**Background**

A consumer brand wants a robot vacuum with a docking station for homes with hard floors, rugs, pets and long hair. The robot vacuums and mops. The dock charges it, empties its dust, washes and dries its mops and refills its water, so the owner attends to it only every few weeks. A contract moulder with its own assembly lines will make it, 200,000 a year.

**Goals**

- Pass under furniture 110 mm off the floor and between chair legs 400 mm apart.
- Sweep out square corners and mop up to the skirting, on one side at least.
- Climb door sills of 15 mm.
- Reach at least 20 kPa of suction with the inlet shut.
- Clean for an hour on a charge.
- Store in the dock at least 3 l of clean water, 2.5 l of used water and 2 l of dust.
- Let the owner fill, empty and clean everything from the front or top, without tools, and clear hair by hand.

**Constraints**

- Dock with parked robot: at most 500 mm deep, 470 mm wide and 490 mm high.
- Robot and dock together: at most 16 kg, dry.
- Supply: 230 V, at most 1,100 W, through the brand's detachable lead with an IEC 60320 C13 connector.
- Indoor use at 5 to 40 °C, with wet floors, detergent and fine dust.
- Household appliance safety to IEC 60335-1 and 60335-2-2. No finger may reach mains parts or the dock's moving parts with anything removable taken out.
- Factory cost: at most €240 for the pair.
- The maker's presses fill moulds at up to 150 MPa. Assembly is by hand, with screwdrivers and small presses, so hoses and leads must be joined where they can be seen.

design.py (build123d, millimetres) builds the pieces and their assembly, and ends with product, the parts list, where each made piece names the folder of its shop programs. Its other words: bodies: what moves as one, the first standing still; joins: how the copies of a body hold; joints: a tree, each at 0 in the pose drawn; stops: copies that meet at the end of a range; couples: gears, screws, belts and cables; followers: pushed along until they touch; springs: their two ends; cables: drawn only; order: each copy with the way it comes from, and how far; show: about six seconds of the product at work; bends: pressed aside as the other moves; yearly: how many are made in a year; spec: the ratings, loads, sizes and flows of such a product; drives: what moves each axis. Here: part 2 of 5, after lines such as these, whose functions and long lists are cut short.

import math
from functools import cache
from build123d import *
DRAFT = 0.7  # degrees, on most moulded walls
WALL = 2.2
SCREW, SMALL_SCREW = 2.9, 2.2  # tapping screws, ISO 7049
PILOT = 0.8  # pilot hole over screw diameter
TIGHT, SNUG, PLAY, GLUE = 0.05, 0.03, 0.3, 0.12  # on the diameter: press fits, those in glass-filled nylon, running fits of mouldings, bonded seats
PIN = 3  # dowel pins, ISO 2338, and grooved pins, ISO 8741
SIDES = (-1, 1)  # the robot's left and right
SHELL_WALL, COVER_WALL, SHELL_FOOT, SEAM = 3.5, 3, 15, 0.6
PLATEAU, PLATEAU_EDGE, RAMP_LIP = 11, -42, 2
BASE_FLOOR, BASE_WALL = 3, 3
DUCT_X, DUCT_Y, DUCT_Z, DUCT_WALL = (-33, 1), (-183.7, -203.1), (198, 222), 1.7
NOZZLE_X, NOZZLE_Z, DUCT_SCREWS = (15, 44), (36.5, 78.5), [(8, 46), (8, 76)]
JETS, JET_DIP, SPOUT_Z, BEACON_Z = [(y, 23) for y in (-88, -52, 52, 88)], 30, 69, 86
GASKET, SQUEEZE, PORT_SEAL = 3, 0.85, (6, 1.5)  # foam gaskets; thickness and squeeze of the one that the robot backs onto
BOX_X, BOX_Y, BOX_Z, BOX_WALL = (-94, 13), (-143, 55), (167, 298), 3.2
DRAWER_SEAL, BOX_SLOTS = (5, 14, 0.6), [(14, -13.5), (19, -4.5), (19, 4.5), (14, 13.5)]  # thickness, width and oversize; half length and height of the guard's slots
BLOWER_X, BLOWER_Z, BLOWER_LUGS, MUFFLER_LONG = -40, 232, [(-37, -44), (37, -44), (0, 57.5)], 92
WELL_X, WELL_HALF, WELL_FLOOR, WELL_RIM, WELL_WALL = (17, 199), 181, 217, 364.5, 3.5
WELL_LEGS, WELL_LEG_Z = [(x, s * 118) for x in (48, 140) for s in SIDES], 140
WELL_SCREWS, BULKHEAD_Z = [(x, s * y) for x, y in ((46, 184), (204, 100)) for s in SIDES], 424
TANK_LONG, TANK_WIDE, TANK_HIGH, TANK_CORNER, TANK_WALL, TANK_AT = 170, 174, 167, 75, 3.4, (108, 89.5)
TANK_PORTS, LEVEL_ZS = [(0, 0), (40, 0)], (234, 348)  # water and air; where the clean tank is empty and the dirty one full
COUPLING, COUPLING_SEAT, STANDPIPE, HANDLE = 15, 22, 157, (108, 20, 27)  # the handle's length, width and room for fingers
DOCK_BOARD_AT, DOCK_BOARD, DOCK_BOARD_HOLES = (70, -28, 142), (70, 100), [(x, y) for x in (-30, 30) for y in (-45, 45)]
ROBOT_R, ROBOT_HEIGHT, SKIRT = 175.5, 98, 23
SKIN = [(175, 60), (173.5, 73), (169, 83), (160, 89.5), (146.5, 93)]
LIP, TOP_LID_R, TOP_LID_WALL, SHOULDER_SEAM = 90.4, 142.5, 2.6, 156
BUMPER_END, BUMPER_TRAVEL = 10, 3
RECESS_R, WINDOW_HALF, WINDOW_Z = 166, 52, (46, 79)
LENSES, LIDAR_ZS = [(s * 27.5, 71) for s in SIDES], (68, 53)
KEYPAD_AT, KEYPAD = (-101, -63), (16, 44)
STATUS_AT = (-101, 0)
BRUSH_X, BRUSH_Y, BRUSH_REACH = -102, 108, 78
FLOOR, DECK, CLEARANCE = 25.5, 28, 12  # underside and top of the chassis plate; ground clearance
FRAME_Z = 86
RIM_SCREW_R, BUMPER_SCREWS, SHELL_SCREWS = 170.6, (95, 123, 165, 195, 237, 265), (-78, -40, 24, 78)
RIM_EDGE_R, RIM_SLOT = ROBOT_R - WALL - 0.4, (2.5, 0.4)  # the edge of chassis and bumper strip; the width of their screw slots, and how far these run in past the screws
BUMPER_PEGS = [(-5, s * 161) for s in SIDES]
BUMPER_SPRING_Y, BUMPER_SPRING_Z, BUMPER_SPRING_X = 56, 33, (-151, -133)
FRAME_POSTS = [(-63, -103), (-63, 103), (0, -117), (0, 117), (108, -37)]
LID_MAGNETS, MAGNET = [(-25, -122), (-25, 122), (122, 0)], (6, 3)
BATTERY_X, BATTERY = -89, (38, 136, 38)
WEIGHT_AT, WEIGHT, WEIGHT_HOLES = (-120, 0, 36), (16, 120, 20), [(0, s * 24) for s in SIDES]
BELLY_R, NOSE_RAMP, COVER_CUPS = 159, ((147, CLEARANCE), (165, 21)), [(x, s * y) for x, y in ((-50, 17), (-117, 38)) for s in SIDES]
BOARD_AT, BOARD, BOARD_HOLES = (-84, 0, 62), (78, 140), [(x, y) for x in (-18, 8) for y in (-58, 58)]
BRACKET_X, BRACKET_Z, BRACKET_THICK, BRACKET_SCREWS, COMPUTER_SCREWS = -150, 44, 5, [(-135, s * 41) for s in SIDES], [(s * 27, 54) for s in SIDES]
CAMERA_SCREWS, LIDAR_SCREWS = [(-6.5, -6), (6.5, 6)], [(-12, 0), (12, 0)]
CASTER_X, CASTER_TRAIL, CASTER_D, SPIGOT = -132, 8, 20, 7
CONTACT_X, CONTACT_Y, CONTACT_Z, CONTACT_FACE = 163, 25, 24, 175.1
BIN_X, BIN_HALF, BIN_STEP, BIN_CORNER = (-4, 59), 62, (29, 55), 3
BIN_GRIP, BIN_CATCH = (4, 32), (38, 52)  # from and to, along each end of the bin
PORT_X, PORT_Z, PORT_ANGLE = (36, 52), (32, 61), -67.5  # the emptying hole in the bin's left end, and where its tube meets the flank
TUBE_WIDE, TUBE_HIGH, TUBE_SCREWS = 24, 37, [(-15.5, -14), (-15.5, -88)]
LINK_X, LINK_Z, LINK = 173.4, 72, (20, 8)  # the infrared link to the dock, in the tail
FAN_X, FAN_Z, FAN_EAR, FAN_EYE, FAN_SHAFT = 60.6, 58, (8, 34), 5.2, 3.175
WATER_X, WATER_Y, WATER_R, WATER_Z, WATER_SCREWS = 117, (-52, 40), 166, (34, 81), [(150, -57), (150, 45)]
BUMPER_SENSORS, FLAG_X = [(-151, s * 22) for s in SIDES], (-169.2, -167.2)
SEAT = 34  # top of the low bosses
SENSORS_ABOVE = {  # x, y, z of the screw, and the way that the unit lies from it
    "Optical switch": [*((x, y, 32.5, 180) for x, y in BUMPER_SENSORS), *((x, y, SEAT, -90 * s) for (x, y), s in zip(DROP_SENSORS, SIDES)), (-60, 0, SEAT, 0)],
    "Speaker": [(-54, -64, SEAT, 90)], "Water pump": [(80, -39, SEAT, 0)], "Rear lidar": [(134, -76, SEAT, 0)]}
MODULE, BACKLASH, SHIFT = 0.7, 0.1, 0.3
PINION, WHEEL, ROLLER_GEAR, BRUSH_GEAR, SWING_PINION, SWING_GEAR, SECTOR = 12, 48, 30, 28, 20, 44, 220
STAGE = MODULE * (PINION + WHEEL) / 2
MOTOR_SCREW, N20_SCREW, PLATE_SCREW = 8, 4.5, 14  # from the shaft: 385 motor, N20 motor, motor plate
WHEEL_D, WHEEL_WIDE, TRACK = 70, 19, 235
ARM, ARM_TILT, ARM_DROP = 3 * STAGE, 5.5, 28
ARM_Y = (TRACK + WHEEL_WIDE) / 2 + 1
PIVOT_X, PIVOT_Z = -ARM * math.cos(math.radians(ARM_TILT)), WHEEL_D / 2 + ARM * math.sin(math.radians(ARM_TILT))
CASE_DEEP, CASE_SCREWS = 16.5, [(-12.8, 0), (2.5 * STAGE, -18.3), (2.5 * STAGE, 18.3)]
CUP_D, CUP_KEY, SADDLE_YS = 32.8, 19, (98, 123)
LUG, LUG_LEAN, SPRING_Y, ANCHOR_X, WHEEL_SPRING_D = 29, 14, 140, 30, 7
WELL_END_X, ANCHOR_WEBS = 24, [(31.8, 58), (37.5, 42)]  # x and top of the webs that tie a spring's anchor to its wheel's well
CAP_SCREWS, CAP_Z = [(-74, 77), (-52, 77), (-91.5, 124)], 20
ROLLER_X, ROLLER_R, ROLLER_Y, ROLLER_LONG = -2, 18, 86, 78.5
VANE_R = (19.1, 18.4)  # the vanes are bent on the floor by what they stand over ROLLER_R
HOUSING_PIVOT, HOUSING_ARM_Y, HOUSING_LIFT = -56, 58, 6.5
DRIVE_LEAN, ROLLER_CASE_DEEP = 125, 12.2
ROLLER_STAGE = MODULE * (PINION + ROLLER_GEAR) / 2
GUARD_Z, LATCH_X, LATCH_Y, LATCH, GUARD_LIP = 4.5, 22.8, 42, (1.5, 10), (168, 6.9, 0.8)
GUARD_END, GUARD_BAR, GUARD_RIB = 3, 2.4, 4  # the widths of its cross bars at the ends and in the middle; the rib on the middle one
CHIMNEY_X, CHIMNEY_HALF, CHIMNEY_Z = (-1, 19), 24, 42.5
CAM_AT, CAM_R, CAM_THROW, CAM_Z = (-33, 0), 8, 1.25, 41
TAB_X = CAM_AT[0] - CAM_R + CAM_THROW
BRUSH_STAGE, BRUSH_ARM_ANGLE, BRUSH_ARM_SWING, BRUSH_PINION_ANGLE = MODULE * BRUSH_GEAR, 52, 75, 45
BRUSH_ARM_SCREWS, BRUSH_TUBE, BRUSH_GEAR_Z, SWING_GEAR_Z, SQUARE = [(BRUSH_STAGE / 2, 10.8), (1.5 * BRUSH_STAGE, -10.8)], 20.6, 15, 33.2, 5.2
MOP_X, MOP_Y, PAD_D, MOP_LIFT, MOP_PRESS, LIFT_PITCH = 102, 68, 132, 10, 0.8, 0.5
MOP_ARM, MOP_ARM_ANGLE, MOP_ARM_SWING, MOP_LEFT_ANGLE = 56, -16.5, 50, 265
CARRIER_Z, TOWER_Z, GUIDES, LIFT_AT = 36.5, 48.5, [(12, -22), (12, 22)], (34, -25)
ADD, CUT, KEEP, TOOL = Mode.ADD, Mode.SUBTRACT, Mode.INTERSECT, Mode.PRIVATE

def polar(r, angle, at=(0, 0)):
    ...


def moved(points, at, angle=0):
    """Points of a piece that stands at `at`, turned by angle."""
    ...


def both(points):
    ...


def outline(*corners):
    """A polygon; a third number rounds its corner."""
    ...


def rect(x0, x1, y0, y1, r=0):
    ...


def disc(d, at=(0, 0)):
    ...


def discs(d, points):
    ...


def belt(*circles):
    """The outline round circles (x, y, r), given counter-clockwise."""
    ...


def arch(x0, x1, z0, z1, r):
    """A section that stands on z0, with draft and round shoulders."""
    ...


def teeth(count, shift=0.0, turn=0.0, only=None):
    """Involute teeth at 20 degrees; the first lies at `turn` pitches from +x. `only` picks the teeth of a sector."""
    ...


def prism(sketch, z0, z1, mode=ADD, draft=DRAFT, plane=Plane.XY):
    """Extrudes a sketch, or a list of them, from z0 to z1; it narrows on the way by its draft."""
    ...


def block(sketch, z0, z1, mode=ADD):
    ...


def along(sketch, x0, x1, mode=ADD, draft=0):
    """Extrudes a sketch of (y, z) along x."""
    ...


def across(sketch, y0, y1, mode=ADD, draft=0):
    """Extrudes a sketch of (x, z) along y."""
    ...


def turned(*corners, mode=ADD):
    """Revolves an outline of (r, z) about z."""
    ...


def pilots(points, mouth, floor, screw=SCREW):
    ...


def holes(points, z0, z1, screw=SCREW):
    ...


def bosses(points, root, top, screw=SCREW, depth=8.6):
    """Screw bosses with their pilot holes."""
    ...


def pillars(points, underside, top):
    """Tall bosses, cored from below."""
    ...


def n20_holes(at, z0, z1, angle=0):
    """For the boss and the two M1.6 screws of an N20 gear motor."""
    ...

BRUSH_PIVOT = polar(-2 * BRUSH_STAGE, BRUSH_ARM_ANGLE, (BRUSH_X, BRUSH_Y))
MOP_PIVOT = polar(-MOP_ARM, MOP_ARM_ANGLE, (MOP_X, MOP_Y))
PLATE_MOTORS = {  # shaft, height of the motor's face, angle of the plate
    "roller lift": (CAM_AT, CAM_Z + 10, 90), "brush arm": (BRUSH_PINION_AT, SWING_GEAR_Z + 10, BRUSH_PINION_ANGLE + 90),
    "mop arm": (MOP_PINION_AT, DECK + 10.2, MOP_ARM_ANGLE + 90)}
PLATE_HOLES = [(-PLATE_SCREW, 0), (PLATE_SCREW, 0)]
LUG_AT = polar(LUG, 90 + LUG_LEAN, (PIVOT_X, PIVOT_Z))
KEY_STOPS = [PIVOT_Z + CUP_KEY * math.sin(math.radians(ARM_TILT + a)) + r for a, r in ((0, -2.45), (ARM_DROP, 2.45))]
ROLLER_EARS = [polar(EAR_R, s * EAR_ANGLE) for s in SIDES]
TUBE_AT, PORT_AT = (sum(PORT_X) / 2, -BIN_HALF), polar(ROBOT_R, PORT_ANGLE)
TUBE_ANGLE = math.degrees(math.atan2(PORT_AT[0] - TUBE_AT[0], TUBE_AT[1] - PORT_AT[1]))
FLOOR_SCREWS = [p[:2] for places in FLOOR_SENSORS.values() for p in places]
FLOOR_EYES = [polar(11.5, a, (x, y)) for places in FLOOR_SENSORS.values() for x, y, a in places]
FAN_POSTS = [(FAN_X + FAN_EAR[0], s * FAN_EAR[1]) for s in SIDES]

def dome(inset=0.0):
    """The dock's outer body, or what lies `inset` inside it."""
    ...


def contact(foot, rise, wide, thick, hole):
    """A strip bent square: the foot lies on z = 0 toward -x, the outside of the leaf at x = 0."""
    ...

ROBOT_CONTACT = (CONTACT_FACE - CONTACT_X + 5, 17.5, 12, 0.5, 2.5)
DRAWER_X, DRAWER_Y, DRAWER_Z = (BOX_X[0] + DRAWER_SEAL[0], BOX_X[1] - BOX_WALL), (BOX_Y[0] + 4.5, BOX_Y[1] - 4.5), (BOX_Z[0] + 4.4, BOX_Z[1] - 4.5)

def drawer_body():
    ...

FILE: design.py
def make_bag_drawer():
    (x0, x1), (y0, y1), (z0, z1) = DRAWER_X, DRAWER_Y, DRAWER_Z
    with BuildPart() as drawer:
        add(drawer_body())
        prism(rect(x0 + BASE_WALL, x1 - BASE_WALL, y0 + BASE_WALL, y1 - BASE_WALL, 2.4), z1, z0 + BASE_WALL, CUT, 0.55)
        across(outline((DUCT_X[0] - 3, z1 + 1), (DUCT_X[0], DUCT_Z[0], 4), (DUCT_X[1], DUCT_Z[0], 4), (DUCT_X[1] + 3, z1 + 1)), y0 + 6, y0 - 1, CUT)  # takes the bag's collar
        across(outline((BLOWER_X - 22, z1 + 1), (BLOWER_X - 20, BLOWER_Z - 20, 15), (BLOWER_X + 20, BLOWER_Z - 20, 15), (BLOWER_X + 22, z1 + 1)), y1 + 1, y1 - 6, CUT)  # air way to the motor
    return drawer.part


def frame_gasket(wide, high, band, corner, thick=GASKET):
    with BuildPart() as gasket:
        block(rect(-wide / 2, wide / 2, -high / 2, high / 2, corner), 0, thick)
        block(rect(band - wide / 2, wide / 2 - band, band - high / 2, high / 2 - band, max(1, corner - band)), 0, thick, CUT)
    return gasket.part


DRAWER_GASKET = (*(b - a + 2 * (DRAWER_SEAL[2] - BOX_WALL) for a, b in (BOX_Y, BOX_Z)), DRAWER_SEAL[1], 2, DRAWER_SEAL[0])
DUCT_GASKET = (DUCT_X[1] - DUCT_X[0] + 2, DUCT_Z[1] - DUCT_Z[0] + 2, 4, 2)
PORT_GASKET = (33, NOZZLE_Z[1] - NOZZLE_Z[0] + 2, 5.2, 6.2, PORT_SEAL[0])


def make_drawer_seal():
    """Its rim wipes into the box's mouth: it seals the bag's room, and keeps the drawer shut."""
    return frame_gasket(*DRAWER_GASKET)


def make_duct_seal():
    return frame_gasket(*DUCT_GASKET)


def make_port_seal():
    return frame_gasket(*PORT_GASKET)


def make_motor_damper():
    with BuildPart() as damper:
        turned((20, 0), (25, 0), (25, 4, 1), (20, 4, 1))
    return damper.part


def make_motor_cover():
    """The muffler round the emptying motor: the air leaves through the foam and the slots in its end."""
    with BuildPart() as cover:
        prism(disc(107), 2, MUFFLER_LONG + 3)
        block([belt((0, 0, 22), (x, z, 5)) for x, z in BLOWER_LUGS], 2, 4.5)
        prism(disc(101), 2, MUFFLER_LONG, CUT)
        holes(BLOWER_LUGS, 2, 5)
        block([*(Rot(Z=a) * rect(18, 42, -3, 3, 2.9) for a in range(0, 360, 24)), disc(8)], MUFFLER_LONG, MUFFLER_LONG + 3, CUT)
    return cover.part


def make_motor_foam():
    with BuildPart() as foam:
        block(disc(100.2) - disc(26), 0, 12)
    return foam.part


def well_plan(inset=0.0):
    return rect(WELL_X[0] + inset, WELL_X[1] - inset, inset - WELL_HALF, WELL_HALF - inset, TANK_CORNER + 4 - inset)


def tank_guides():
    """Ribs that funnel each tank to within 0.6 of its place, before its couplings meet."""
    x, y, knee = *TANK_AT, WELL_FLOOR + 20
    ribs = [rect(a, b, s * 50 - 1.2, s * 50 + 1.2) for a, b in ((WELL_X[0] + 1, 32), (184, WELL_X[1] - 1)) for s in SIDES]
    ribs += [rect(x - 1.2, x + 1.2, s * 168, s * (WELL_HALF - 1)) for s in SIDES] + [rect(x + dx - 1.2, x + dx + 1.2, -9, 9) for dx in (-45, 45)]
    plans = [Pos(x, s * y) * Rot(Z=90 - 90 * s) * tank_plan((TANK_HIGH - 20) * math.tan(math.radians(1)) - 0.6) for s in SIDES]
    funnels = [prism(plan, knee, z, TOOL, draft) for plan in plans for z, draft in ((WELL_FLOOR - 2, 1), (knee + 18, -12))]
    return prism(ribs, WELL_FLOOR - 1, knee + 17, TOOL) - funnels


def make_tank_well():
    x = WELL_X[0]
    with BuildPart() as well:
        block(rect(x - 2, 240, -210, 210), WELL_RIM - WELL_WALL, WELL_RIM)
        along(rect(-210, 210, WELL_RIM - 1, BULKHEAD_Z), x - 3, x + 0.2)  # bulkhead under the seam
        across([outline((x - 3.1, WELL_RIM - 4), (x - 2, WELL_RIM - 4), (x - 2.7, BULKHEAD_Z + 1), (x - 3.1, BULKHEAD_Z + 1)), outline((x + 0.2, WELL_RIM), (x + 1, WELL_RIM), (x + 1, BULKHEAD_Z + 1), (x - 0.4, BULKHEAD_Z + 1))], -220, 220, CUT)
        add(dome(SHELL_WALL + 0.5), mode=KEEP)
        prism(discs(7, WELL_SCREWS), WELL_RIM - 1, WELL_RIM - 9)  # for the shell
        prism(well_plan(1.5 - WELL_WALL), WELL_RIM, WELL_FLOOR - WELL_WALL)
        prism(discs(20, WELL_LEGS), WELL_FLOOR - 1, WELL_LEG_Z)
        for ribs in ([rect(x - 1.2, x + 1.2, -150, 150) for x in (48, 88, 128, 168)], [rect(22, 184, y - 1.2, y + 1.2) for y in (-118, -45, 0, 45, 118)]):
            prism(ribs, WELL_FLOOR - 1, WELL_FLOOR - 14)
        prism(well_plan(1.5), WELL_RIM, WELL_FLOOR, CUT)
        add(tank_guides())
        pilots(WELL_SCREWS, WELL_RIM, WELL_RIM - 7.4)
        prism(discs(14.4, WELL_LEGS), WELL_FLOOR + 1, WELL_LEG_Z + 2.2, CUT)
        holes(WELL_LEGS, WELL_LEG_Z - 1, WELL_LEG_Z + 4)
        block(discs(COUPLING_SEAT + GLUE, [at for s in SIDES for at in moved(TANK_PORTS, (TANK_AT[0], s * TANK_AT[1]), 90 - 90 * s)]), WELL_FLOOR - 5, WELL_FLOOR + 1, CUT)  # valve seats
    return well.part


def tank_plan(inset=0.0):
    x, y = TANK_LONG / 2 - inset, TANK_WIDE / 2 - inset
    return outline((-x, -y, 14 - inset), (x, -y, 14 - inset), (x, y, TANK_CORNER - inset), (-x, y, TANK_CORNER - inset))


def make_tank():
    with BuildPart() as tank:
        prism(tank_plan(), TANK_HIGH, 0, draft=1)
        prism(tank_plan(TANK_WALL), TANK_HIGH, TANK_WALL, CUT, 1)
        block(discs(COUPLING_SEAT + GLUE, TANK_PORTS), 0, TANK_WALL, CUT)
    return tank.part


FILLER = (-68, 68, -78, -14, 12)  # wide enough for a hand


def filler(grow=0.0):
    x0, x1, y0, y1, r = FILLER
    return rect(x0 - grow, x1 + grow, y0 - grow, y1 + grow, r + grow)


def make_tank_bung():
    y = sum(FILLER[2:4]) / 2
    with BuildPart() as bung:
        block(filler(3), 0, 2.8)
        prism(filler(-6.2) - filler(-8), 0, -3)  # locates the seal
        prism(rect(-25, 25, y - 1.2, y + 1.2, 1), 2.8, 16, draft=2)  # pull tab
    return bung.part


def make_bung_seal():
    """It wedges into the cap's opening."""
    with BuildPart() as seal:
        block(filler(0.4) - filler(-6), 0, 2)
    return seal.part


def handle_arch(inset=0.0):
    half, top = HANDLE[0] / 2 - inset, 2.8 + HANDLE[2] + 4 - inset
    return outline((-half - 1, 2.8), (half + 1, 2.8), (half, top, 14 - inset), (-half, top, 14 - inset))


def make_tank_cap():
    half = HANDLE[1] / 2
    with BuildPart() as cap:
        add(across(handle_arch(), -half, half, TOOL) & prism(rect(-70, 70, -half, half), 2.8, 40, TOOL))  # four fingers go under the handle
        across(handle_arch(4), half, -half, CUT, DRAFT)
        block(tank_plan() - filler(), 0, 2.8)
        prism(tank_plan(TANK_WALL + 0.1) - tank_plan(TANK_WALL + 2), 0, -3, draft=1)  # locates it for the weld
        add(along(outline((-half, 2), (TANK_WIDE / 2, 2), (TANK_WIDE / 2, 2.8), (-half, 3.8)), -HANDLE[0] / 2 - 2, HANDLE[0] / 2 + 2, TOOL) & block(tank_plan(), 0, 5, TOOL))  # falls to the rim, so that the slide draws
    return cap.part


def make_dock_board():
    with BuildPart() as board:
        block(rect(-DOCK_BOARD[0] / 2, DOCK_BOARD[0] / 2, -DOCK_BOARD[1] / 2, DOCK_BOARD[1] / 2), 0, 1.6)
        block(discs(3.2, DOCK_BOARD_HOLES), 0, 1.6, CUT)
    return board.part


# ---------------------------------------------------------------- robot: skin

def hull(inset=0.0):
    """The robot's round body, or what lies `inset` inside it."""
    turns = [math.radians(a) for a in (0.8, 12, 37, 66, 82)]
    side = [(r - inset * math.cos(t), z - inset * math.sin(t)) for (r, z), t in zip(SKIN, turns)]
    foot, top = (ROBOT_R - inset, SKIRT - inset), side[-1][1]
    edges = Wire.make_polygon([side[-1], (0, top), (0, foot[1]), foot, side[0]], close=False).edges()
    return revolve(Plane.XZ.rotated((0, 0, 86)) * Face(Wire([*edges, Edge.make_spline(side, [(-0.014, 1), (-1, 0.14)])])), Axis.Z, mode=TOOL)  # it closes in the gap behind the bumper


def hull_half(x, way):
    """What lies before (way -1) or behind (way 1) the joint at x."""
    return across(outline((x, 15), (x + way * 1.2, 100), (way * 200, 100), (way * 200, 15)), -200, 200, TOOL)


def rim_screws(angles):
    return [polar(RIM_SCREW_R, a) for a in angles]


def rim_slots(angles, z0, z1):
    """Radial, and open to the edge: they centre the two mouldings on each other however these shrink."""
    wide, inward = RIM_SLOT
    block([Rot(Z=a) * belt((RIM_SCREW_R - inward, 0, wide / 2), (ROBOT_R, 0, wide / 2)) for a in angles], z0, z1, CUT)


def hoop(x, way, angles, foot):
    """Half of the side wall and shoulder, with bosses that run up into the shoulder."""
    with BuildPart() as half:
        add(hull())
        add(hull(WALL) & block(rect(-200, 200, -200, 200), 0, LIP, TOOL), mode=CUT)
        block(disc(2 * SKIN[-1][0] + 0.4), 80, 100, CUT)
        add(block(disc(2 * SHOULDER_SEAM + 1) - disc(2 * SHOULDER_SEAM - 1), 85, 100, TOOL) - hull(0.35), mode=CUT)  # the seam round the shoulder
        add(hull_half(x, way), mode=KEEP)
        ribs = [Rot(Z=a) * outline((RIM_SCREW_R - 3.1, -2.9, 2.8), (180, -2.9), (180, 2.9), (RIM_SCREW_R - 3.1, 2.9, 2.8)) for a in angles]
        add(prism(ribs, 90, foot, TOOL, 0.55) & hull(WALL / 2))
        pilots(rim_screws(angles), foot, foot + 9, SMALL_SCREW)
    return half.part


def recess():
    """The flared hollow round the sensor window."""
    z0, z1 = WINDOW_Z
    ring = turned((RECESS_R, z0 - 1, 0.8), (200, z0 - 24), (200, z1 + 18), (RECESS_R, z1 + 0.8, 0.8), mode=TOOL)
    return ring & block(outline((-156.8, -WINDOW_HALF - 0.5), (-156.8, WINDOW_HALF + 0.5), (-165, 84), (-220, 86), (-220, -86), (-165, -84)), 0, 110, TOOL)


def window_opening():
    return along(rect(-WINDOW_HALF + 4, WINDOW_HALF - 4, WINDOW_Z[0] + 1.5, WINDOW_Z[1] - 1.5, 3), -200, -150, TOOL)


def make_bumper():
    with BuildPart() as bumper:
        add(hoop(BUMPER_END, -1, BUMPER_SCREWS, SKIRT + 2.2))
        ring = turned((RECESS_R - 2.1, WINDOW_Z[0] - 2.4), (178, WINDOW_Z[0] - 12), (178, 95), (RECESS_R - 2.8, 95), mode=TOOL)
        add(ring & prism(outline((-153.8, -54), (-153.8, 54), (-162, 86), (-200, 86), (-200, -86), (-162, -86)), 96, 20, TOOL) & hull(WALL / 2))
        pads = prism([rect(-175, BUMPER_SPRING_X[0] + 0.2, s * BUMPER_SPRING_Y - 2, s * BUMPER_SPRING_Y + 2) for s in SIDES], 90, DECK + 0.5, TOOL, 0.55)
        add(pads & hull(WALL / 2))  # the springs press here
        add([recess(), window_opening()], mode=CUT)
        pilots(rim_screws(BUMPER_SCREWS), SKIRT, SKIRT + 11.2, SMALL_SCREW)
    return bumper.part


def make_bumper_strip():
    with BuildPart() as strip:
        band = (disc(2 * RIM_EDGE_R) - disc(2 * (BELLY_R + BUMPER_TRAVEL + 0.4))) & rect(-200, BUMPER_END - 1, -200, 200)
        block(band, SKIRT, SKIRT + 2.2)
        block([rect(x - 9, x + 6, y - 6, y + 6, 3) for x, y in BUMPER_PEGS], SKIRT, SKIRT + 2.2)
        block([rect(x - 2 - BUMPER_TRAVEL, x + 2, y - half, y + half, 1.5) for (x, y), half in zip(BUMPER_PEGS, (2.2, 2.8))], SKIRT, SKIRT + 2.2, CUT)  # one guides, one takes up the mouldings' scatter
        prism([rect(*FLAG_X, y - 4, y + 4) for _, y in BUMPER_SENSORS], SKIRT + 2.2, 37.5)  # flags for the optical switches
        rim_slots(BUMPER_SCREWS, SKIRT, SKIRT + 2.2)
    return strip.part


def make_sensor_window():
    z0, z1 = WINDOW_Z
    with BuildPart() as window:
        along(rect(-WINDOW_HALF, WINDOW_HALF, z0, z1, 5), -156, -170, draft=DRAFT)
        add(turned((RECESS_R + 0.03, 40), (RECESS_R + 1.9, 40), (RECESS_R + 1.9, 85), (RECESS_R + 0.03, 85), mode=TOOL), mode=KEEP)
        along([Pos(*at) * rect(-7.2, 7.2, -5.7, 5.7, 5.6) for at in LENSES], -150, -170, CUT)  # a hit on one side shifts the window by 1.7
        panes = along([rect(-16, 16, 60, 76, 2), rect(-14, 14, 50, 55.5, 2)], -160, -170, TOOL)  # thin panes before the two lidars
        add(panes - block(disc(2 * RECESS_R + 2.6), 40, 85, TOOL), mode=CUT)
    return window.part


REAR_LIDAR_EYE = (SENSORS_ABOVE["Rear lidar"][0][1], SEAT + 9)


def rear_openings():
    """Exhaust slots, the refill port, the infrared link and the rear lidar's eye."""
    slots = [rect(s * 42, s * 64, z, z + 2.6, 1.2) for s in SIDES for z in range(35, 62, 5)]
    return [*slots, disc(13, (0, SPOUT_Z - PLATEAU)), Pos(0, LINK_Z) * link_section(GLUE / 2), Pos(*REAR_LIDAR_EYE) * rect(-9, 9, -6, 6, 2)]


def link_section(grow=0.0):
    return rect(-LINK[0] / 2 - grow, LINK[0] / 2 + grow, -LINK[1] / 2 - grow, LINK[1] / 2 + grow, 3 + grow)


def flank_port():
    """The dock empties the bin through this."""
    return rect(PORT_AT[0] - 9.5, PORT_AT[0] + 8.5, PORT_Z[0] - 1, PORT_Z[1] + 1, 2)


def make_rear_shell():
    with BuildPart() as shell:
        add(hoop(BUMPER_END + BUMPER_TRAVEL + 0.5, 1, SHELL_SCREWS, DECK))
        along(rear_openings(), 140, 180, CUT)
        across(flank_port(), -150, -180, CUT)
        block([rect(165, 180, s * CONTACT_Y - 7, s * CONTACT_Y + 7) for s in SIDES], 20, FLOOR + 1, CUT)
    return shell.part


def lid_height(r):
    """Of the clear lid's crowned top."""
    return ROBOT_HEIGHT - (ROBOT_HEIGHT - LIP - TOP_LID_WALL) * (r / TOP_LID_R) ** 2


def keypad_plan(grow=0.0):
    x, y = KEYPAD[0] / 2 + grow, KEYPAD[1] / 2 + grow
    return rect(-x, x, -y, y, x - 0.1)


MAGNET_Z = FRAME_Z + 2.2


def make_top_lid():
    with BuildPart() as lid:
        crown = [Edge.make_three_point_arc(*((r, lid_height(r) - down) for r in (0, TOP_LID_R / 2, TOP_LID_R))) for down in (0, TOP_LID_WALL)]
        ends = [Edge.make_line(crown[0] @ t, crown[1] @ t) for t in (0, 1)]
        revolve(Plane.XZ * Face(Wire(crown + ends)), Axis.Z)
        prism(discs(MAGNET[0] + 3.2, LID_MAGNETS), 92.6, MAGNET_Z + 0.1)
        block(discs(MAGNET[0] + GLUE, LID_MAGNETS), MAGNET_Z, MAGNET_Z + 0.1 + MAGNET[1], CUT)
        block(Pos(*KEYPAD_AT) * keypad_plan(0.4), 85, 100, CUT)
        block(Pos(*STATUS_AT) * rect(-2, 2, -12, 12, 1.9), lid_height(-STATUS_AT[0]) - 0.8, 100, CUT)  # the main board's status light shows here
    return lid.part


def bin_plan(grow=0.0, front=BIN_X[0], r=0):
    return rect(front - grow, BIN_X[1] + grow, -BIN_HALF - grow, BIN_HALF + grow, r or BIN_CORNER + grow)


BOARD_WINDOW = [(-124, 14, 5), (-124, 44, 5), (-96, 70, 5), (-52, 70, 5), (-52, -34, 5), (-86, -34, 5), (-92, 14, 3)]
BOARD_PANE = [(-128, 10, 5), (-128, 46, 5), (-98, 74, 5), (-48, 74, 5), (-48, -38, 5), (-89.5, -38, 5), (-95.5, 10, 3)]


def finger_cups(grow=0.0):
    """At each end of the bin, under its grips."""
    return [rect(BIN_GRIP[0] - grow, BIN_GRIP[1] + grow, s * (BIN_HALF - 10), s * (BIN_HALF + 22 + grow), 6 + grow) for s in SIDES]


def make_board_pane():
    """Keeps dust and drops off the main board."""
    with BuildPart() as pane:
        block(outline(*BOARD_PANE), 0, 0.8)
    return pane.part


def make_upper_frame():
    z = FRAME_Z
    with BuildPart() as frame:
        turned((0, z), (141, z), (141.1, z + 2), (148.6, z + 2), (148.6, LIP - 0.9), (146.8, LIP - 0.2), (139, LIP - 0.2), (138.9, z + 2), (0, z + 2))
        block(Pos(*KEYPAD_AT) * keypad_plan(-0.5), z + 2, z + 4.4)  # stand of the keypad
        block(Pos(*KEYPAD_AT) * keypad_plan(-2.5), z, z + 2.4, CUT)
        prism(discs(MAGNET[0] + 3.6, LID_MAGNETS), z + 1, MAGNET_Z - MAGNET[1] - 1.4)
        block(discs(MAGNET[0] + GLUE, LID_MAGNETS), MAGNET_Z - MAGNET[1], z + 3, CUT)
        prism(finger_cups(2), z + 1, z - 10)
        prism(finger_cups(), z + 2, z - 8, CUT)
        prism(bin_plan(0.6), z + 2, z - 11, CUT)
        block([outline(*BOARD_WINDOW), rect(68, 112, -27, 27, 8), disc(5, STATUS_AT), Pos(*KEYPAD_AT) * rect(-3, 3, -6, 6, 1)], z - 1, z + 5, CUT)  # windows over board and fan; status light, keypad plug
        holes(FRAME_POSTS, z - 1, z + 3)
    return frame.part


# ---------------------------------------------------------------- robot: chassis

def wells(grow=0.0):
    """The rooms for the wheels, their motors and the battery, grown by part of their wall."""
    foot, r, rooms = FLOOR + grow / 2 - 1, WHEEL_D / 2 + 2.5 + grow, []
    for s in SIDES:
        span = lambda y0: prism(rect(-120, 60, s * (y0 - grow), s * (ARM_Y - 0.4 + (grow == 0) * 2)), foot, 90, TOOL)
        rooms.append(across(arch(-r - 3, r + 0.5, foot, WHEEL_D / 2 + r, r - 1), 0, s * 140, TOOL) & span(106))
        rooms.append(across(arch(PIVOT_X - 23 - grow, PIVOT_X + 18.6 + grow, foot, 59 + grow, 5 + grow), 0, s * 140, TOOL) & span(83))
    x, y = BATTERY[0] / 2 + 0.8 + grow, BATTERY[1] / 2 + 0.8 + grow
    return rooms + [prism(rect(BATTERY_X - x, BATTERY_X + x, -y, y, 2 + grow), foot, CLEARANCE + 2.3 + BATTERY[2] + grow, TOOL)]


def well_ends(grow):
    """Behind the gear case, a wall shuts each wheel's well on its outer side."""
    behind = lambda s: prism(rect(WELL_END_X, 60, s * TRACK / 2, s * SPRING_Y), FLOOR - 1, 90, TOOL, 4)
    return [Pos(0, s * (2 + grow)) * well & behind(s) for s, well in zip(SIDES, wells(grow)[::2])]


def saddle(top, y):
    """A rib across the wheel motor's cup: above it (top) or below it. Its front end stops the cup's key."""
    x, z = PIVOT_X, PIVOT_Z
    shape = outline((x - 24, 60), (x - 24, KEY_STOPS[1]), (x, KEY_STOPS[1]), (x, z), (x + 19.5, z), (x + 19.5, 60)) if top else \
        outline((x - 22, CAP_Z + 1), (x - 21.7, KEY_STOPS[0]), (x, KEY_STOPS[0]), (x, z - 8), (x + 17.7, z - 8), (x + 17.9, CAP_Z + 1))
    seat = disc(CUP_D - 0.02 * (ARM_Y - abs(y) - 1) + PLAY, (x, z))
    return across(shape - seat, y - 2, y + 2, TOOL) & prism(rect(-99, 0, y - 1.25, y + 1.25), 60 if top else CAP_Z + 1, 40 if top else 42, TOOL)


def mop_slot(grow=0.0):
    """The way of the right mop's socket."""
    r, (a, b) = 7.6 + grow, (MOP_ARM_ANGLE, MOP_ARM_ANGLE + MOP_ARM_SWING)
    arcs = [Edge.make_three_point_arc(*(polar(MOP_ARM + s * r, t, MOP_PIVOT) for t in (a, (a + b) / 2, b))) for s in SIDES]
    ends = [Edge.make_three_point_arc(*(polar(r, t + s * turn, polar(MOP_ARM, t, MOP_PIVOT)) for turn in (0, 90, 180))) for t, s in ((a, -1), (b, 1))]
    return Face(Wire(arcs + ends))

def lift_bosses(at, angle, root):
    """For one mop carrier: two for the guide pins, one for the lead screw's nut."""
    guides, nut = moved(GUIDES, at, angle), moved([LIFT_AT], at, angle)
    prism(discs(8.6, guides), root, CARRIER_Z - MOP_PRESS)
    block(discs(4 - SNUG, guides), CARRIER_Z, CARRIER_Z - 6.6, CUT)
    prism(discs(8.6, nut), root, TOWER_Z - 4)
    block(discs(4, nut), TOWER_Z - 4, TOWER_Z - 8, CUT)
    prism(discs(3.7, nut), TOWER_Z - 8, FLOOR + 1.4, CUT)


def housing_saddles(root, top):
    """Half bearings for the roller housing's pivots."""
    ribs = [rect(HOUSING_PIVOT - 6, HOUSING_PIVOT + 6, s * (HOUSING_ARM_Y + 2.4), s * (HOUSING_ARM_Y + 5.4)) for s in SIDES]
    prism(ribs, root, top)
    for s in SIDES:
        across(disc(4.4 + PLAY, (HOUSING_PIVOT, ROLLER_R)), s * HOUSING_ARM_Y, s * (HOUSING_ARM_Y + 6), CUT)


BATTERY_NOTCH, CONTACT_LUGS = rect(-99, -91, -74, -65), both([(168.6, 29)])  # cable ways
ROOF_SLOTS = [rect(PIVOT_X - 9.5, PIVOT_X + 9.5, s * 85, s * 92.5, 1.5) for s in SIDES]  # they pass a JST XH plug of six ways
ANCHOR_EYE, OVERFLOW_HOLE = (ANCHOR_X + 3.3, LUG_AT[1]), (128, -63)
DRIP_HOLES = [(MOP_X + 28, -MOP_Y - 27), polar(83, MOP_ARM_ANGLE + MOP_ARM_SWING / 2, MOP_PIVOT)]  # the right one lies over its disc's trough with the arm in and out


def make_chassis():
    plate_posts = {z - 1: moved(PLATE_HOLES, at, angle) for at, z, angle in PLATE_MOTORS.values()}
    deck_screws = FLOOR_SCREWS + moved(TUBE_SCREWS, TUBE_AT, TUBE_ANGLE)
    with BuildPart() as chassis:
        block((disc(2 * 164.6) + (disc(2 * RIM_EDGE_R) & rect(BUMPER_END + BUMPER_TRAVEL + 2, 200, -200, 200))).face(), FLOOR, DECK)
        add(wells(WALL) + well_ends(WALL))
        bosses(FRAME_POSTS[:4], 60, FRAME_Z)
        bosses(moved(BOARD_HOLES, BOARD_AT), 54, BOARD_AT[2])
        for x, y, z, _ in (place for places in SENSORS_ABOVE.values() for place in places):
            bosses([(x, y)], z - 6.5, z, SMALL_SCREW, 6)
        for side in SIDES:  # anchors of the wheel springs
            prism(rect(ANCHOR_X, ANCHOR_X + 3.6, side * (SPRING_Y - 4), side * (SPRING_Y + 4), 1), DECK, 58)
            plate = prism(rect(ANCHOR_X - 0.5, ANCHOR_X + 17, side * SPRING_Y - 1.8, side * SPRING_Y + 1.8), DECK, LUG_AT[1] + 5, TOOL)
            add(plate & across(outline((20, 20), (ANCHOR_X + 16, 20), (ANCHOR_X + 16, 30), (ANCHOR_X + 7.5, 76), (20, 76)), -150, 150, TOOL))
            for x, top in ANCHOR_WEBS:
                prism(rect(x - WALL / 2, x + WALL / 2, side * (ARM_Y + 2), side * SPRING_Y), DECK, top)
            across(disc(3, ANCHOR_EYE), side * (SPRING_Y - 3), side * (SPRING_Y + 3), CUT)  # the spring's hook goes through here
            x0, x1, y = BUMPER_SPRING_X[0] + 8, BUMPER_SPRING_X[1], side * BUMPER_SPRING_Y
            prism(outline((x0, y - 5), (x1 + 2, y - 5), (x1 + 2, y + 5), (x0, y + 5), (x0, y + 3.2), (x1 - 0.06, y + 3.2), (x1 - 0.06, y - 3.2), (x0, y - 3.2)), DECK, BUMPER_SPRING_Z + 4)  # seat of a bumper spring
        prism(discs(6.2, both(CAP_SCREWS) + COVER_CUPS), DECK, SEAT + 2)
        prism(discs(5, both([(CONTACT_X, CONTACT_Y)])), DECK, SEAT - 2.2)
        prism(discs(5, deck_screws), FLOOR, DECK - 6.4)
        add(wells(), mode=CUT)
        add([saddle(True, s * y) for s in SIDES for y in SADDLE_YS])
        for z, points in plate_posts.items():
            bosses(points, DECK, z, SMALL_SCREW, 6.5)
        bosses(BRACKET_SCREWS, DECK, BRACKET_Z)
        prism([rect(BRACKET_X - 3.4, BRACKET_X + 0.15, s * 42.5, s * 47.5, 0.8) for s in SIDES], DECK, BRACKET_Z + 4)  # the sensor bracket stands against these
        prism([rect(x, BATTERY_X - BATTERY[0] / 2 - 1.5, y - 0.9, y + 0.9) for x, y in moved(WEIGHT_HOLES, WEIGHT_AT)], DECK, WEIGHT_AT[2])
        bosses(moved(WEIGHT_HOLES, WEIGHT_AT), DECK, WEIGHT_AT[2], depth=7)
        bosses(WATER_SCREWS, DECK, WATER_Z[0], SMALL_SCREW, 6.5)
        pillars(FRAME_POSTS[4:], FLOOR, FRAME_Z)
        pillars(FAN_POSTS, FLOOR, FAN_Z - 3.5)
        lift_bosses((MOP_X, -MOP_Y), MOP_LEFT_ANGLE, DECK)
        prism(disc(12, (CASTER_X, 0)), DECK, SEAT)
        prism(disc(BRUSH_TUBE + 5, BRUSH_PIVOT), DECK, SWING_GEAR_Z - 0.2)
        prism(disc(13, MOP_PIVOT), FLOOR, FLOOR - 2.5)
        prism(discs(7, both([(CONTACT_X, CONTACT_Y)])), FLOOR, CONTACT_Z)
        block(discs(4, BUMPER_PEGS), FLOOR, SKIRT)
        housing_saddles(FLOOR, ROLLER_R)
        prism([rect(27.7, BIN_STEP[0] + 0.55, s * 30, s * 55) for s in SIDES], DECK, DECK + 5)  # hold the bin against the fan's gasket
        mouth_of_rollers = outline(*((x, s * y) for s in SIDES for x, y in ((27.5, 103.8), (-39.8, 103.8), (-39.8, 30), (-29, 22), (-29, 4), (TAB_X - 4.5, 4))[::-s]))
        keepers = [rect(PIVOT_X + 3, PIVOT_X + 26, s * (ARM_Y + CASE_DEEP + 2.1), s * 160, 2) for s in SIDES]  # hold the wheel modules in
        arms = [rect(PIVOT_X - 22.5, 22, s * (ARM_Y - 0.4), s * (ARM_Y + 22)) - keeper for s, keeper in zip(SIDES, keepers)]
        block([mouth_of_rollers, *arms, mop_slot(), disc(15.2, (MOP_X, -MOP_Y))], FLOOR - 1, DECK + 0.01, CUT)
        prism([disc(SPIGOT + 0.4, (CASTER_X, 0)), disc(BRUSH_TUBE + 0.4, BRUSH_PIVOT)], FLOOR, SEAT, CUT, 0.55)
        block(disc(SPIGOT + PLAY, MOP_PIVOT), 20, 40, CUT)
        prism(disc(SPIGOT + 1.6, (CASTER_X, 0)), FLOOR, FLOOR + 0.7, CUT, 40)  # lead-in
        block(ROOF_SLOTS, 50, 63, CUT)
        prism(BATTERY_NOTCH, 58, 40, CUT)
        block([rect(x - 1.5, 180, y - 1.5, y + 1.5) for x, y in CONTACT_LUGS], FLOOR, DECK, CUT)  # open to the edge, for the contacts' leads
        block([*discs(7, FLOOR_EYES), *discs(4, DRIP_HOLES), disc(6.4, OVERFLOW_HOLE)], FLOOR, DECK, CUT)  # water drips onto the mops
        n20_holes((BRUSH_X, -BRUSH_Y), FLOOR, DECK, -BRUSH_ARM_ANGLE)
        block(disc(13, (BRUSH_X, -BRUSH_Y)), FLOOR, DECK - 2, CUT)
        pilots(both(CAP_SCREWS) + COVER_CUPS, FLOOR, FLOOR + 8.8)
        pilots(both([(CONTACT_X, CONTACT_Y)]), CONTACT_Z, FLOOR + 5.5, SMALL_SCREW)
        pilots(deck_screws, DECK, DECK - 5.6, SMALL_SCREW)
        rim_slots(SHELL_SCREWS, FLOOR, DECK)
    return chassis.part


def belly(inset=0.0):
    """The bottom cover's outside, or the room in it. Its nose rides up a sill of 20; its corners are cut back for the brushes."""
    (r0, z0), (r1, z1) = NOSE_RAMP
    dish = turned((0, z0 + inset), (r0 - inset / 4, z0 + inset, 20 - inset), (r1 - inset, z1 + inset * 0.6), (r1 - inset + 0.1, FLOOR + inset), (0, FLOOR + inset), mode=TOOL)
    plan = outline((-34.5, -104, 4), (-34.5, 104, 4), (-87, 104, 4), (-119.5, 63, 4), (-175, 63), (-175, -94), (-94, -94, 4), (-87, -104, 4))
    plan = Face(plan.outer_wire().offset_2d(-inset, Kind.INTERSECTION)) if inset else plan
    return (dish & prism(plan, FLOOR + 3, 9, TOOL)) - prism(disc(39.6 + 2 * inset, (CASTER_X, 0)), 9, FLOOR + 3, TOOL)


def under_bumper():
    """The bumper's strip slides over the cover's nose."""
    return block(disc(400) - disc(2 * BELLY_R), SKIRT - 0.4, FLOOR, TOOL)


def make_bottom_cover():
    z, x, y = CLEARANCE, BATTERY[0] / 2 + 0.3, BATTERY[1] / 2 + 0.3
    with BuildPart() as cover:
        add(belly())
        add([belly(2), under_bumper()], mode=CUT)
        prism([rect(BATTERY_X + x, BATTERY_X + x + 1.8, -45, 45), *(rect(BATTERY_X - 12, BATTERY_X + 12, s * y, s * (y + 1.8)) for s in SIDES)], z + 2, FLOOR - 2)  # hold the battery
        prism(discs(11.6, COVER_CUPS), z + 1, FLOOR)
        prism(discs(7.6, COVER_CUPS), z, FLOOR - 2, CUT)
        holes(COVER_CUPS, FLOOR - 3, FLOOR)
        housing_saddles(z + 2, ROLLER_R)
        prism([rect(-40, -30, s * (HOUSING_ARM_Y - 3), s * (HOUSING_ARM_Y + 3)) for s in SIDES], FLOOR, z + 2.2, CUT)
        block([rect(-99, -43, s * 80, s * 110) for s in SIDES], CAP_Z - 0.4, FLOOR, CUT)  # the wheel caps pass here
        prism(discs(9, [at for at in FLOOR_EYES if at[0] < BATTERY_X]), z - 1, z + 9, CUT)  # eyes of the floor sensors
    return cover.part


def make_sensor_bracket():
    """A stiff zinc plate: it keeps the optics in line."""
    x, back = BRACKET_X, BRACKET_X + BRACKET_THICK
    with BuildPart() as bracket:
        along(rect(-52, 52, BRACKET_Z - 0.25, 81, 4), back, x, draft=2)
        for sx, y in BRACKET_SCREWS:  # feet, slotted along the draw
            along(rect(y - 5, y + 5, BRACKET_Z - 0.25, BRACKET_Z + 3.25), back, sx + 5, draft=2)
            block(outline((sx - 1.7, y - 1.6, 1.5), (sx + 9, y - 2), (sx + 9, y + 2), (sx - 1.7, y + 1.6, 1.5)), BRACKET_Z - 2, BRACKET_Z + 5, CUT)
        along(discs(7, COMPUTER_SCREWS), back, x + 7, draft=2)
        along(discs(2.5, COMPUTER_SCREWS), x + 7, x, CUT, 1.5)
        along(discs(2.3, optics_screws()), back, x, CUT, -1.5)
        along([rect(-5, 5, 57.5, 63.5, 2)] + discs(6, LENSES), back, x, CUT, -1.5)  # cable ways
    return bracket.part


def make_counterweight():
    x, y, z = WEIGHT
    with BuildPart() as weight:
        block(rect(-x / 2, x / 2, -y / 2, y / 2), 0, z)
        holes(WEIGHT_HOLES, 0, z)
    return weight.part


def optics_screws():
    return [(y - u, z + v) for y, z in LENSES for u, v in CAMERA_SCREWS] + [(u, z) for z in LIDAR_ZS for u, _ in LIDAR_SCREWS]


def make_caster_fork():
    z = FLOOR - 0.2
    with BuildPart() as fork:
        block(rect(-17, 16.5, -9.6, 9.6, 2), z - 2.6, z)
        turned((0, z), (SPIGOT / 2, z), (SPIGOT / 2, SEAT - 0.9), (SPIGOT / 2 - 0.5, SEAT + 0.2), (0, SEAT + 0.2))
        pilots([(0, 0)], SEAT + 0.2, z - 0.8)
        cheeks = prism([rect(-16.4, 16, s * 6.2, s * 9.2) for s in SIDES], z - 2.6, 3, TOOL)  # their skids take over from the cover's nose, and leave the roller a step of 4.5
        add(cheeks & across(outline((-17, z), (-17, 15.5), (CASTER_TRAIL - 3, 4.5, 3), (CASTER_TRAIL + 4, 4.5, 3), (CASTER_TRAIL + 4.5, z)), -12, 12, TOOL))
        across(disc(PIN - TIGHT, (CASTER_TRAIL, CASTER_D / 2)), -12, 12, CUT)
    return fork.part


def make_caster_roller():
    r = CASTER_D / 2
    with BuildPart() as roller:
        turned((PIN / 2 + 0.1, -6), (3.4, -6), (3.5, -1), (r - 2.3, -1), (r - 2.4, -5.6), (r - 0.6, -5.6), (r, 0), (r - 0.6, 5.6), (r - 2.4, 5.6), (r - 2.3, 1), (3.5, 1), (3.4, 6), (PIN / 2 + 0.1, 6))
    return roller.part


def make_robot_contact():
    return contact(*ROBOT_CONTACT)


def make_main_board():
    with BuildPart() as board:
        block(rect(-BOARD[0] / 2, BOARD[0] / 2, -BOARD[1] / 2, BOARD[1] / 2), 0, 1.6)
        block(discs(3.2, BOARD_HOLES), 0, 1.6, CUT)
    return board.part


def make_motor_plate():
    with BuildPart() as plate:
        block(rect(-PLATE_SCREW - 4, PLATE_SCREW + 4, -6, 6, 2), 0, 1)
        n20_holes((0, 0), 0, 1)
        holes(PLATE_HOLES, 0, 1, SMALL_SCREW)
    return plate.part


# ---------------------------------------------------------------- robot: wheels
# The arm's frame: z along the pivot, outward from the motor's face; x toward the axle.

def wheel_case_plan(inset=0.0):
    return belt((0, 0, 16.6 - inset), (STAGE, -0.01, 20.4 - inset), (ARM, 0, 20.4 - inset), (STAGE, 0.01, 20.4 - inset))


GEAR_PINS, GEAR_ZS = [(STAGE, 0), (2 * STAGE, 0)], (2.5, 7, 11.5)


def motor_holes(at, angle=90):
    """For the boss and the two M2.5 screws of a 385 motor."""
    block([disc(10.1, at), *discs(2.8, moved([(-MOTOR_SCREW, 0), (MOTOR_SCREW, 0)], at, angle))], -1, 2, CUT)


def make_wheel_case():
    with BuildPart() as case:
        prism(wheel_case_plan(), 0, CASE_DEEP)
        prism(wheel_case_plan(2), CASE_DEEP, 2, CUT)
        bosses(CASE_SCREWS, 2, CASE_DEEP, SMALL_SCREW, 5.5)
        for at, z in zip(GEAR_PINS, GEAR_ZS):
            prism(disc(6.2, at), 1, z - 0.2)
        block(discs(PIN - SNUG, GEAR_PINS), 0.9, 8, CUT)
        prism(disc(CUP_D), 0, -34, draft=0.57)  # the motor's cup is the pivot
        prism([disc(5, (-CUP_KEY, 0))], 0, -34, draft=0.57)
        prism(rect(-CUP_KEY, -15, -1.4, 1.4), 0, -34, draft=0.57)
        block([disc(5, (-CUP_KEY, 0)), rect(-CUP_KEY, -15, -1.4, 1.4)], 0, 2)
        prism(disc(28.8), -34, 0, CUT, 0.57)
        motor_holes((0, 0))
        prism(disc(12.4, (ARM, 0)), 0, -8)
        block(disc(8 - TIGHT, (ARM, 0)), -8, 2, CUT)
    return case.part


HOOK_Z = SPRING_Y - ARM_Y - 4


def wheel_lug(side):
    return polar(LUG, -side * (90 + LUG_LEAN + ARM_TILT))


def wheel_cover(side):
    lug = wheel_lug(side)
    with BuildPart() as cover:
        block(wheel_case_plan(0.2), CASE_DEEP, CASE_DEEP + 1.8)
        block([belt((0, 0, 9), (*lug, 4)), *discs(5.8, CASE_SCREWS)], CASE_DEEP, CASE_DEEP + 1.8)
        prism(disc(4.2, lug), CASE_DEEP, HOOK_Z)  # the spring hooks on here, behind the nose
        block(Pos(*lug) * rect(-4, 0, -1.4, 1.4, 0.6), HOOK_Z, HOOK_Z + 2)
        prism(disc(6.2, GEAR_PINS[0]), CASE_DEEP, GEAR_ZS[0] + 9.2)
        block(disc(6.2, GEAR_PINS[1]), CASE_DEEP, GEAR_ZS[1] + 9.2)
        block(discs(PIN + 0.1, GEAR_PINS), 10, CASE_DEEP + 0.7, CUT)
        holes(CASE_SCREWS, CASE_DEEP, CASE_DEEP + 2, SMALL_SCREW)
    return cover.part


def make_left_wheel_cover():
    return wheel_cover(-1)


def make_right_wheel_cover():
    return wheel_cover(1)


def wheel_cap(side):
    screws = [(x, side * y) for x, y in CAP_SCREWS]
    with BuildPart() as cap:
        block(rect(PIVOT_X - 22.4, PIVOT_X + 18.2, side * 72.6, side * (ARM_Y - 2), 3) + disc(9, screws[2]) + rect(screws[2][0], PIVOT_X, side * 119.6, side * (ARM_Y - 2)), CAP_Z, CAP_Z + 2)
        prism(discs(7, screws), CAP_Z + 2, FLOOR)
        add([saddle(False, side * y) for y in SADDLE_YS])
        block(discs(SCREW + 0.4, screws), CAP_Z, FLOOR, CUT)
    return cap.part


def make_left_wheel_cap():
    return wheel_cap(-1)


def make_right_wheel_cap():
    return wheel_cap(1)


def make_motor_pinion():
    with BuildPart() as pinion:
        block(teeth(PINION, SHIFT), 0, 4.6)
        block(disc(2.3 - TIGHT), 0, 4.6, CUT)
    return pinion.part


def make_cluster_gear():
    with BuildPart() as gear:
        block(teeth(WHEEL, -SHIFT, 0.5), 0, 4)
        block([disc(27) - disc(10)], 0, 1, CUT)
        block([disc(27) - disc(10)], 3, 4, CUT)
        block(teeth(PINION, SHIFT), 4, 9)
        block(disc(PIN + 0.1), 0, 9, CUT)
    return gear.part


def output_gear(count):
    rim = MODULE * count - 6.6
    with BuildPart() as gear:
        block(teeth(count, -SHIFT, 0.5), 0, 4.4)
        block([disc(rim) - disc(11)], 0, 1.1, CUT)
        block([disc(rim) - disc(11)], 3.3, 4.4, CUT)
        block(disc(6.5 - TIGHT), 0, 4.4, CUT)
    return gear.part


def make_wheel_gear():
    return output_gear(WHEEL)


WHEEL_AXLE, ROLLER_AXLE = (-18.5, -8.4, 2.2, 15.9), (-18.3, -11, 2.05, 7)  # tip, step, shoulder, head
AXLE_TIP = 4.5  # with its knurl it passes through bush and bearings of 5


def axle_profile(tip, step, shoulder, head):
    r = AXLE_TIP / 2
    return [(0, tip), (r - 0.3, tip), (r, tip + 0.5), (r, step - 0.4), (2.5, step), (2.5, shoulder), (3.25, shoulder), (3.25, head - 0.3), (2.95, head), (0, head)]


def axle_seat(z0, z1):
    """The bore that grips an axle's knurl: drawn from both ends, and tightest in the middle."""
    return [(AXLE_TIP / 2, z0), (AXLE_TIP / 2 - 0.045, (z0 + z1) / 2), (AXLE_TIP / 2, z1)]


def make_wheel_axle():
    with BuildPart() as axle:
        turned(*axle_profile(*WHEEL_AXLE))
    return axle.part


RIM_R, WHEEL_Z, HUB_SEAT = 30, (-1 - WHEEL_WIDE, -1), (-9, -18)


def make_wheel_hub():
    z0, z1 = WHEEL_Z
    with BuildPart() as hub:
        turned((3.2, z0), (RIM_R, z0), (RIM_R - 0.2, z1), (RIM_R - 2.1, z1), (RIM_R - 2.3, z0 + 2.2), (5, z0 + 2.2), (4.8, -8.2), (3, -8.2), *axle_seat(*HUB_SEAT))
        prism([Rot(Z=a) * rect(4, RIM_R - 1.5, -0.8, 0.8) for a in range(0, 360, 60)], z0 + 2, -9)
    return hub.part


def make_tyre():
    z0, z1 = WHEEL_Z
    r, middle = WHEEL_D / 2, (z0 + z1) / 2
    with BuildPart() as tyre:
        turned((RIM_R, z0), (r - 0.3, z0), (r, middle), (r - 0.3, z1), (RIM_R - 0.2, z1))
        for end, turn in ((z0, 9), (z1, 27)):  # two rows of lugs, staggered
            prism([Rot(Z=a + turn - 9 * (end == z1)) * rect(r - 2.2, r + 2, -1.9, 1.9, 0.6) for a in range(0, 360, 18)], end, middle + math.copysign(1, end - middle), CUT)
    return tyre.part


def coil(outer, wire, length):
    with BuildPart() as spring:
        block(disc(outer) - disc(outer - 2 * wire), 0, length)
    return spring.part


SPRING_ENDS = (LUG_AT[0] + 2.05, ANCHOR_X - 0.03)
WHEEL_SPRING = (WHEEL_SPRING_D, 1.1, SPRING_ENDS[1] - SPRING_ENDS[0])
BUMPER_SPRING = (6, 0.45, BUMPER_SPRING_X[1] - BUMPER_SPRING_X[0] + 0.35)


def make_wheel_spring():
    return coil(*WHEEL_SPRING)


def make_bumper_spring():
    return coil(*BUMPER_SPRING)


# ---------------------------------------------------------------- robot: rollers
# The drive's frame: z along the roller, outward from the motor's face; x toward the motor.

ROLLER_MOTOR = (ROLLER_STAGE + STAGE, 0)


def hood(grow=0.0):
    """The roller chamber's section, in the robot's x and z."""
    x, z, r = ROLLER_X, ROLLER_R, VANE_R[0] + 0.5 + grow
    flare = 0.3 - grow * 0.3
    sides = Wire.make_polygon([(x - r, z), (x - r - flare, GUARD_Z), (x + r + flare, GUARD_Z), (x + r, z)], close=False)
    return Face(Wire([*sides.edges(), Edge.make_three_point_arc((x - r, z), (x, z + r), (x + r, z))]))


def chimney(inset=0.0):
    return rect(CHIMNEY_X[0] + inset, CHIMNEY_X[1] - inset, inset - CHIMNEY_HALF, CHIMNEY_HALF - inset, 5 - inset)


HOUSING_EARS = moved(ROLLER_EARS, (ROLLER_X, ROLLER_R), DRIVE_LEAN)  # rear and front, in x and z
HOOK = outline((-23.4, ROLLER_R), (-10, ROLLER_R), (-10, CAM_Z - 4), (TAB_X + 0.05, CAM_Z - 4), (TAB_X - 0.05, CAM_Z + 4), (TAB_X - 3.4, CAM_Z + 4), (TAB_X - 3.6, CAM_Z - 8), (-23.6, CAM_Z - 8))


def latch_plans(near, far):
    return [rect(ROLLER_X + way * near, ROLLER_X + way * far, s * (LATCH_Y - LATCH[1] / 2), s * (LATCH_Y + LATCH[1] / 2)) for way in SIDES for s in SIDES]


def make_roller_housing():
    z, (rear, front) = ROLLER_R, HOUSING_EARS
    with BuildPart() as housing:
        across(hood(2), -ROLLER_Y, ROLLER_Y)
        prism(chimney(), z, CHIMNEY_Z)
        add(across(HOOK, -3, 3, TOOL) & prism(rect(-60, 0, -2.1, 2.1), z, CAM_Z + 5, TOOL))  # reaches under the lift's cam
        for s in SIDES:
            block(rect(HOUSING_PIVOT - 3.5, ROLLER_X - 15, s * (HOUSING_ARM_Y - 2), s * (HOUSING_ARM_Y + 2)), z - 3, z + 3)
            across(disc(4.4, (HOUSING_PIVOT, z)), s * HOUSING_ARM_Y, s * (HOUSING_ARM_Y + 6))
            prism(rect(rear[0] - 5, rear[0] + 3, s * (ROLLER_Y - 3.4), s * ROLLER_Y), z, rear[1] + 2.8)
            prism(rect(front[0] - 3.2, front[0] + 5, s * (ROLLER_Y - 3.4), s * ROLLER_Y), z, front[1] - 2.8)
            across(discs(5.2, HOUSING_EARS), s * (ROLLER_Y - 1), s * (ROLLER_Y + ROLLER_CASE_DEEP - 2), draft=DRAFT)
            across(discs(PILOT * SMALL_SCREW, HOUSING_EARS), s * (ROLLER_Y + 11), s * ROLLER_Y, CUT)
        prism(latch_plans(VANE_R[0] + 1, LATCH_X - 0.2), z, 9)  # ledges for the guard's latches
        across(hood(), -ROLLER_Y - 0.1, ROLLER_Y + 0.1, CUT)
        prism(chimney(2), z, CHIMNEY_Z, CUT)
    return housing.part


SKI = [(ROLLER_X - 21, GUARD_Z - 2), (ROLLER_X - 31, 10)]


def make_roller_guard():
    """Its front is a ski, which rides up sills and funnels crumbs to the rollers. It pulls off its four latches by hand."""
    x, z, back, top = ROLLER_X, GUARD_Z, LATCH_X + LATCH[0], ROLLER_R + 3
    (x0, z0), (x1, z1) = SKI
    with BuildPart() as guard:
        block(rect(x0, x + back, 0.4 - ROLLER_Y, ROLLER_Y - 0.4, 1), z - 2, z)
        across(outline((x0, z0), (x0, z), (x - 21.6, z), (x - 22.4, z + 2.6), (x1, z1 + 2.2), (x1, z1)), 4 - ROLLER_Y, ROLLER_Y - 4)
        block(rect(x + LATCH_X, x + back, -GUARD_LIP[0] / 2, GUARD_LIP[0] / 2), z, z + 2.5)  # carries the lip
        for way in SIDES:
            hook = [(LATCH_X, z + 2 * (way < 0)), (back, z + 2 * (way < 0)), (back - 0.16, top), (LATCH_X + 0.1, top), (LATCH_X - 0.8, ROLLER_R + 1), (LATCH_X - 0.8, ROLLER_R + 0.4), (LATCH_X + 0.1, ROLLER_R - 0.15)]
            add(across(outline(*((x + way * u, v) for u, v in hook)), -60, 60, TOOL) & prism(latch_plans(20, 27), z, top, TOOL))
        block([rect(x - 14, x + 14, s * GUARD_BAR / 2, s * (ROLLER_Y - 0.4 - GUARD_END), 1) for s in SIDES], 0, 5, CUT)
        prism(rect(x - VANE_R[0], x + VANE_R[0], -GUARD_BAR / 2, GUARD_BAR / 2), z, z + GUARD_RIB)  # between the rollers: it keeps the latches from spreading
    return guard.part


def make_guard_lip():
    """Trails on the floor behind the rollers, and shuts the gap there."""
    long, high, thick = GUARD_LIP
    with BuildPart() as lip:
        block(rect(-long / 2, long / 2, 0, high, 1), 0, thick)
    return lip.part
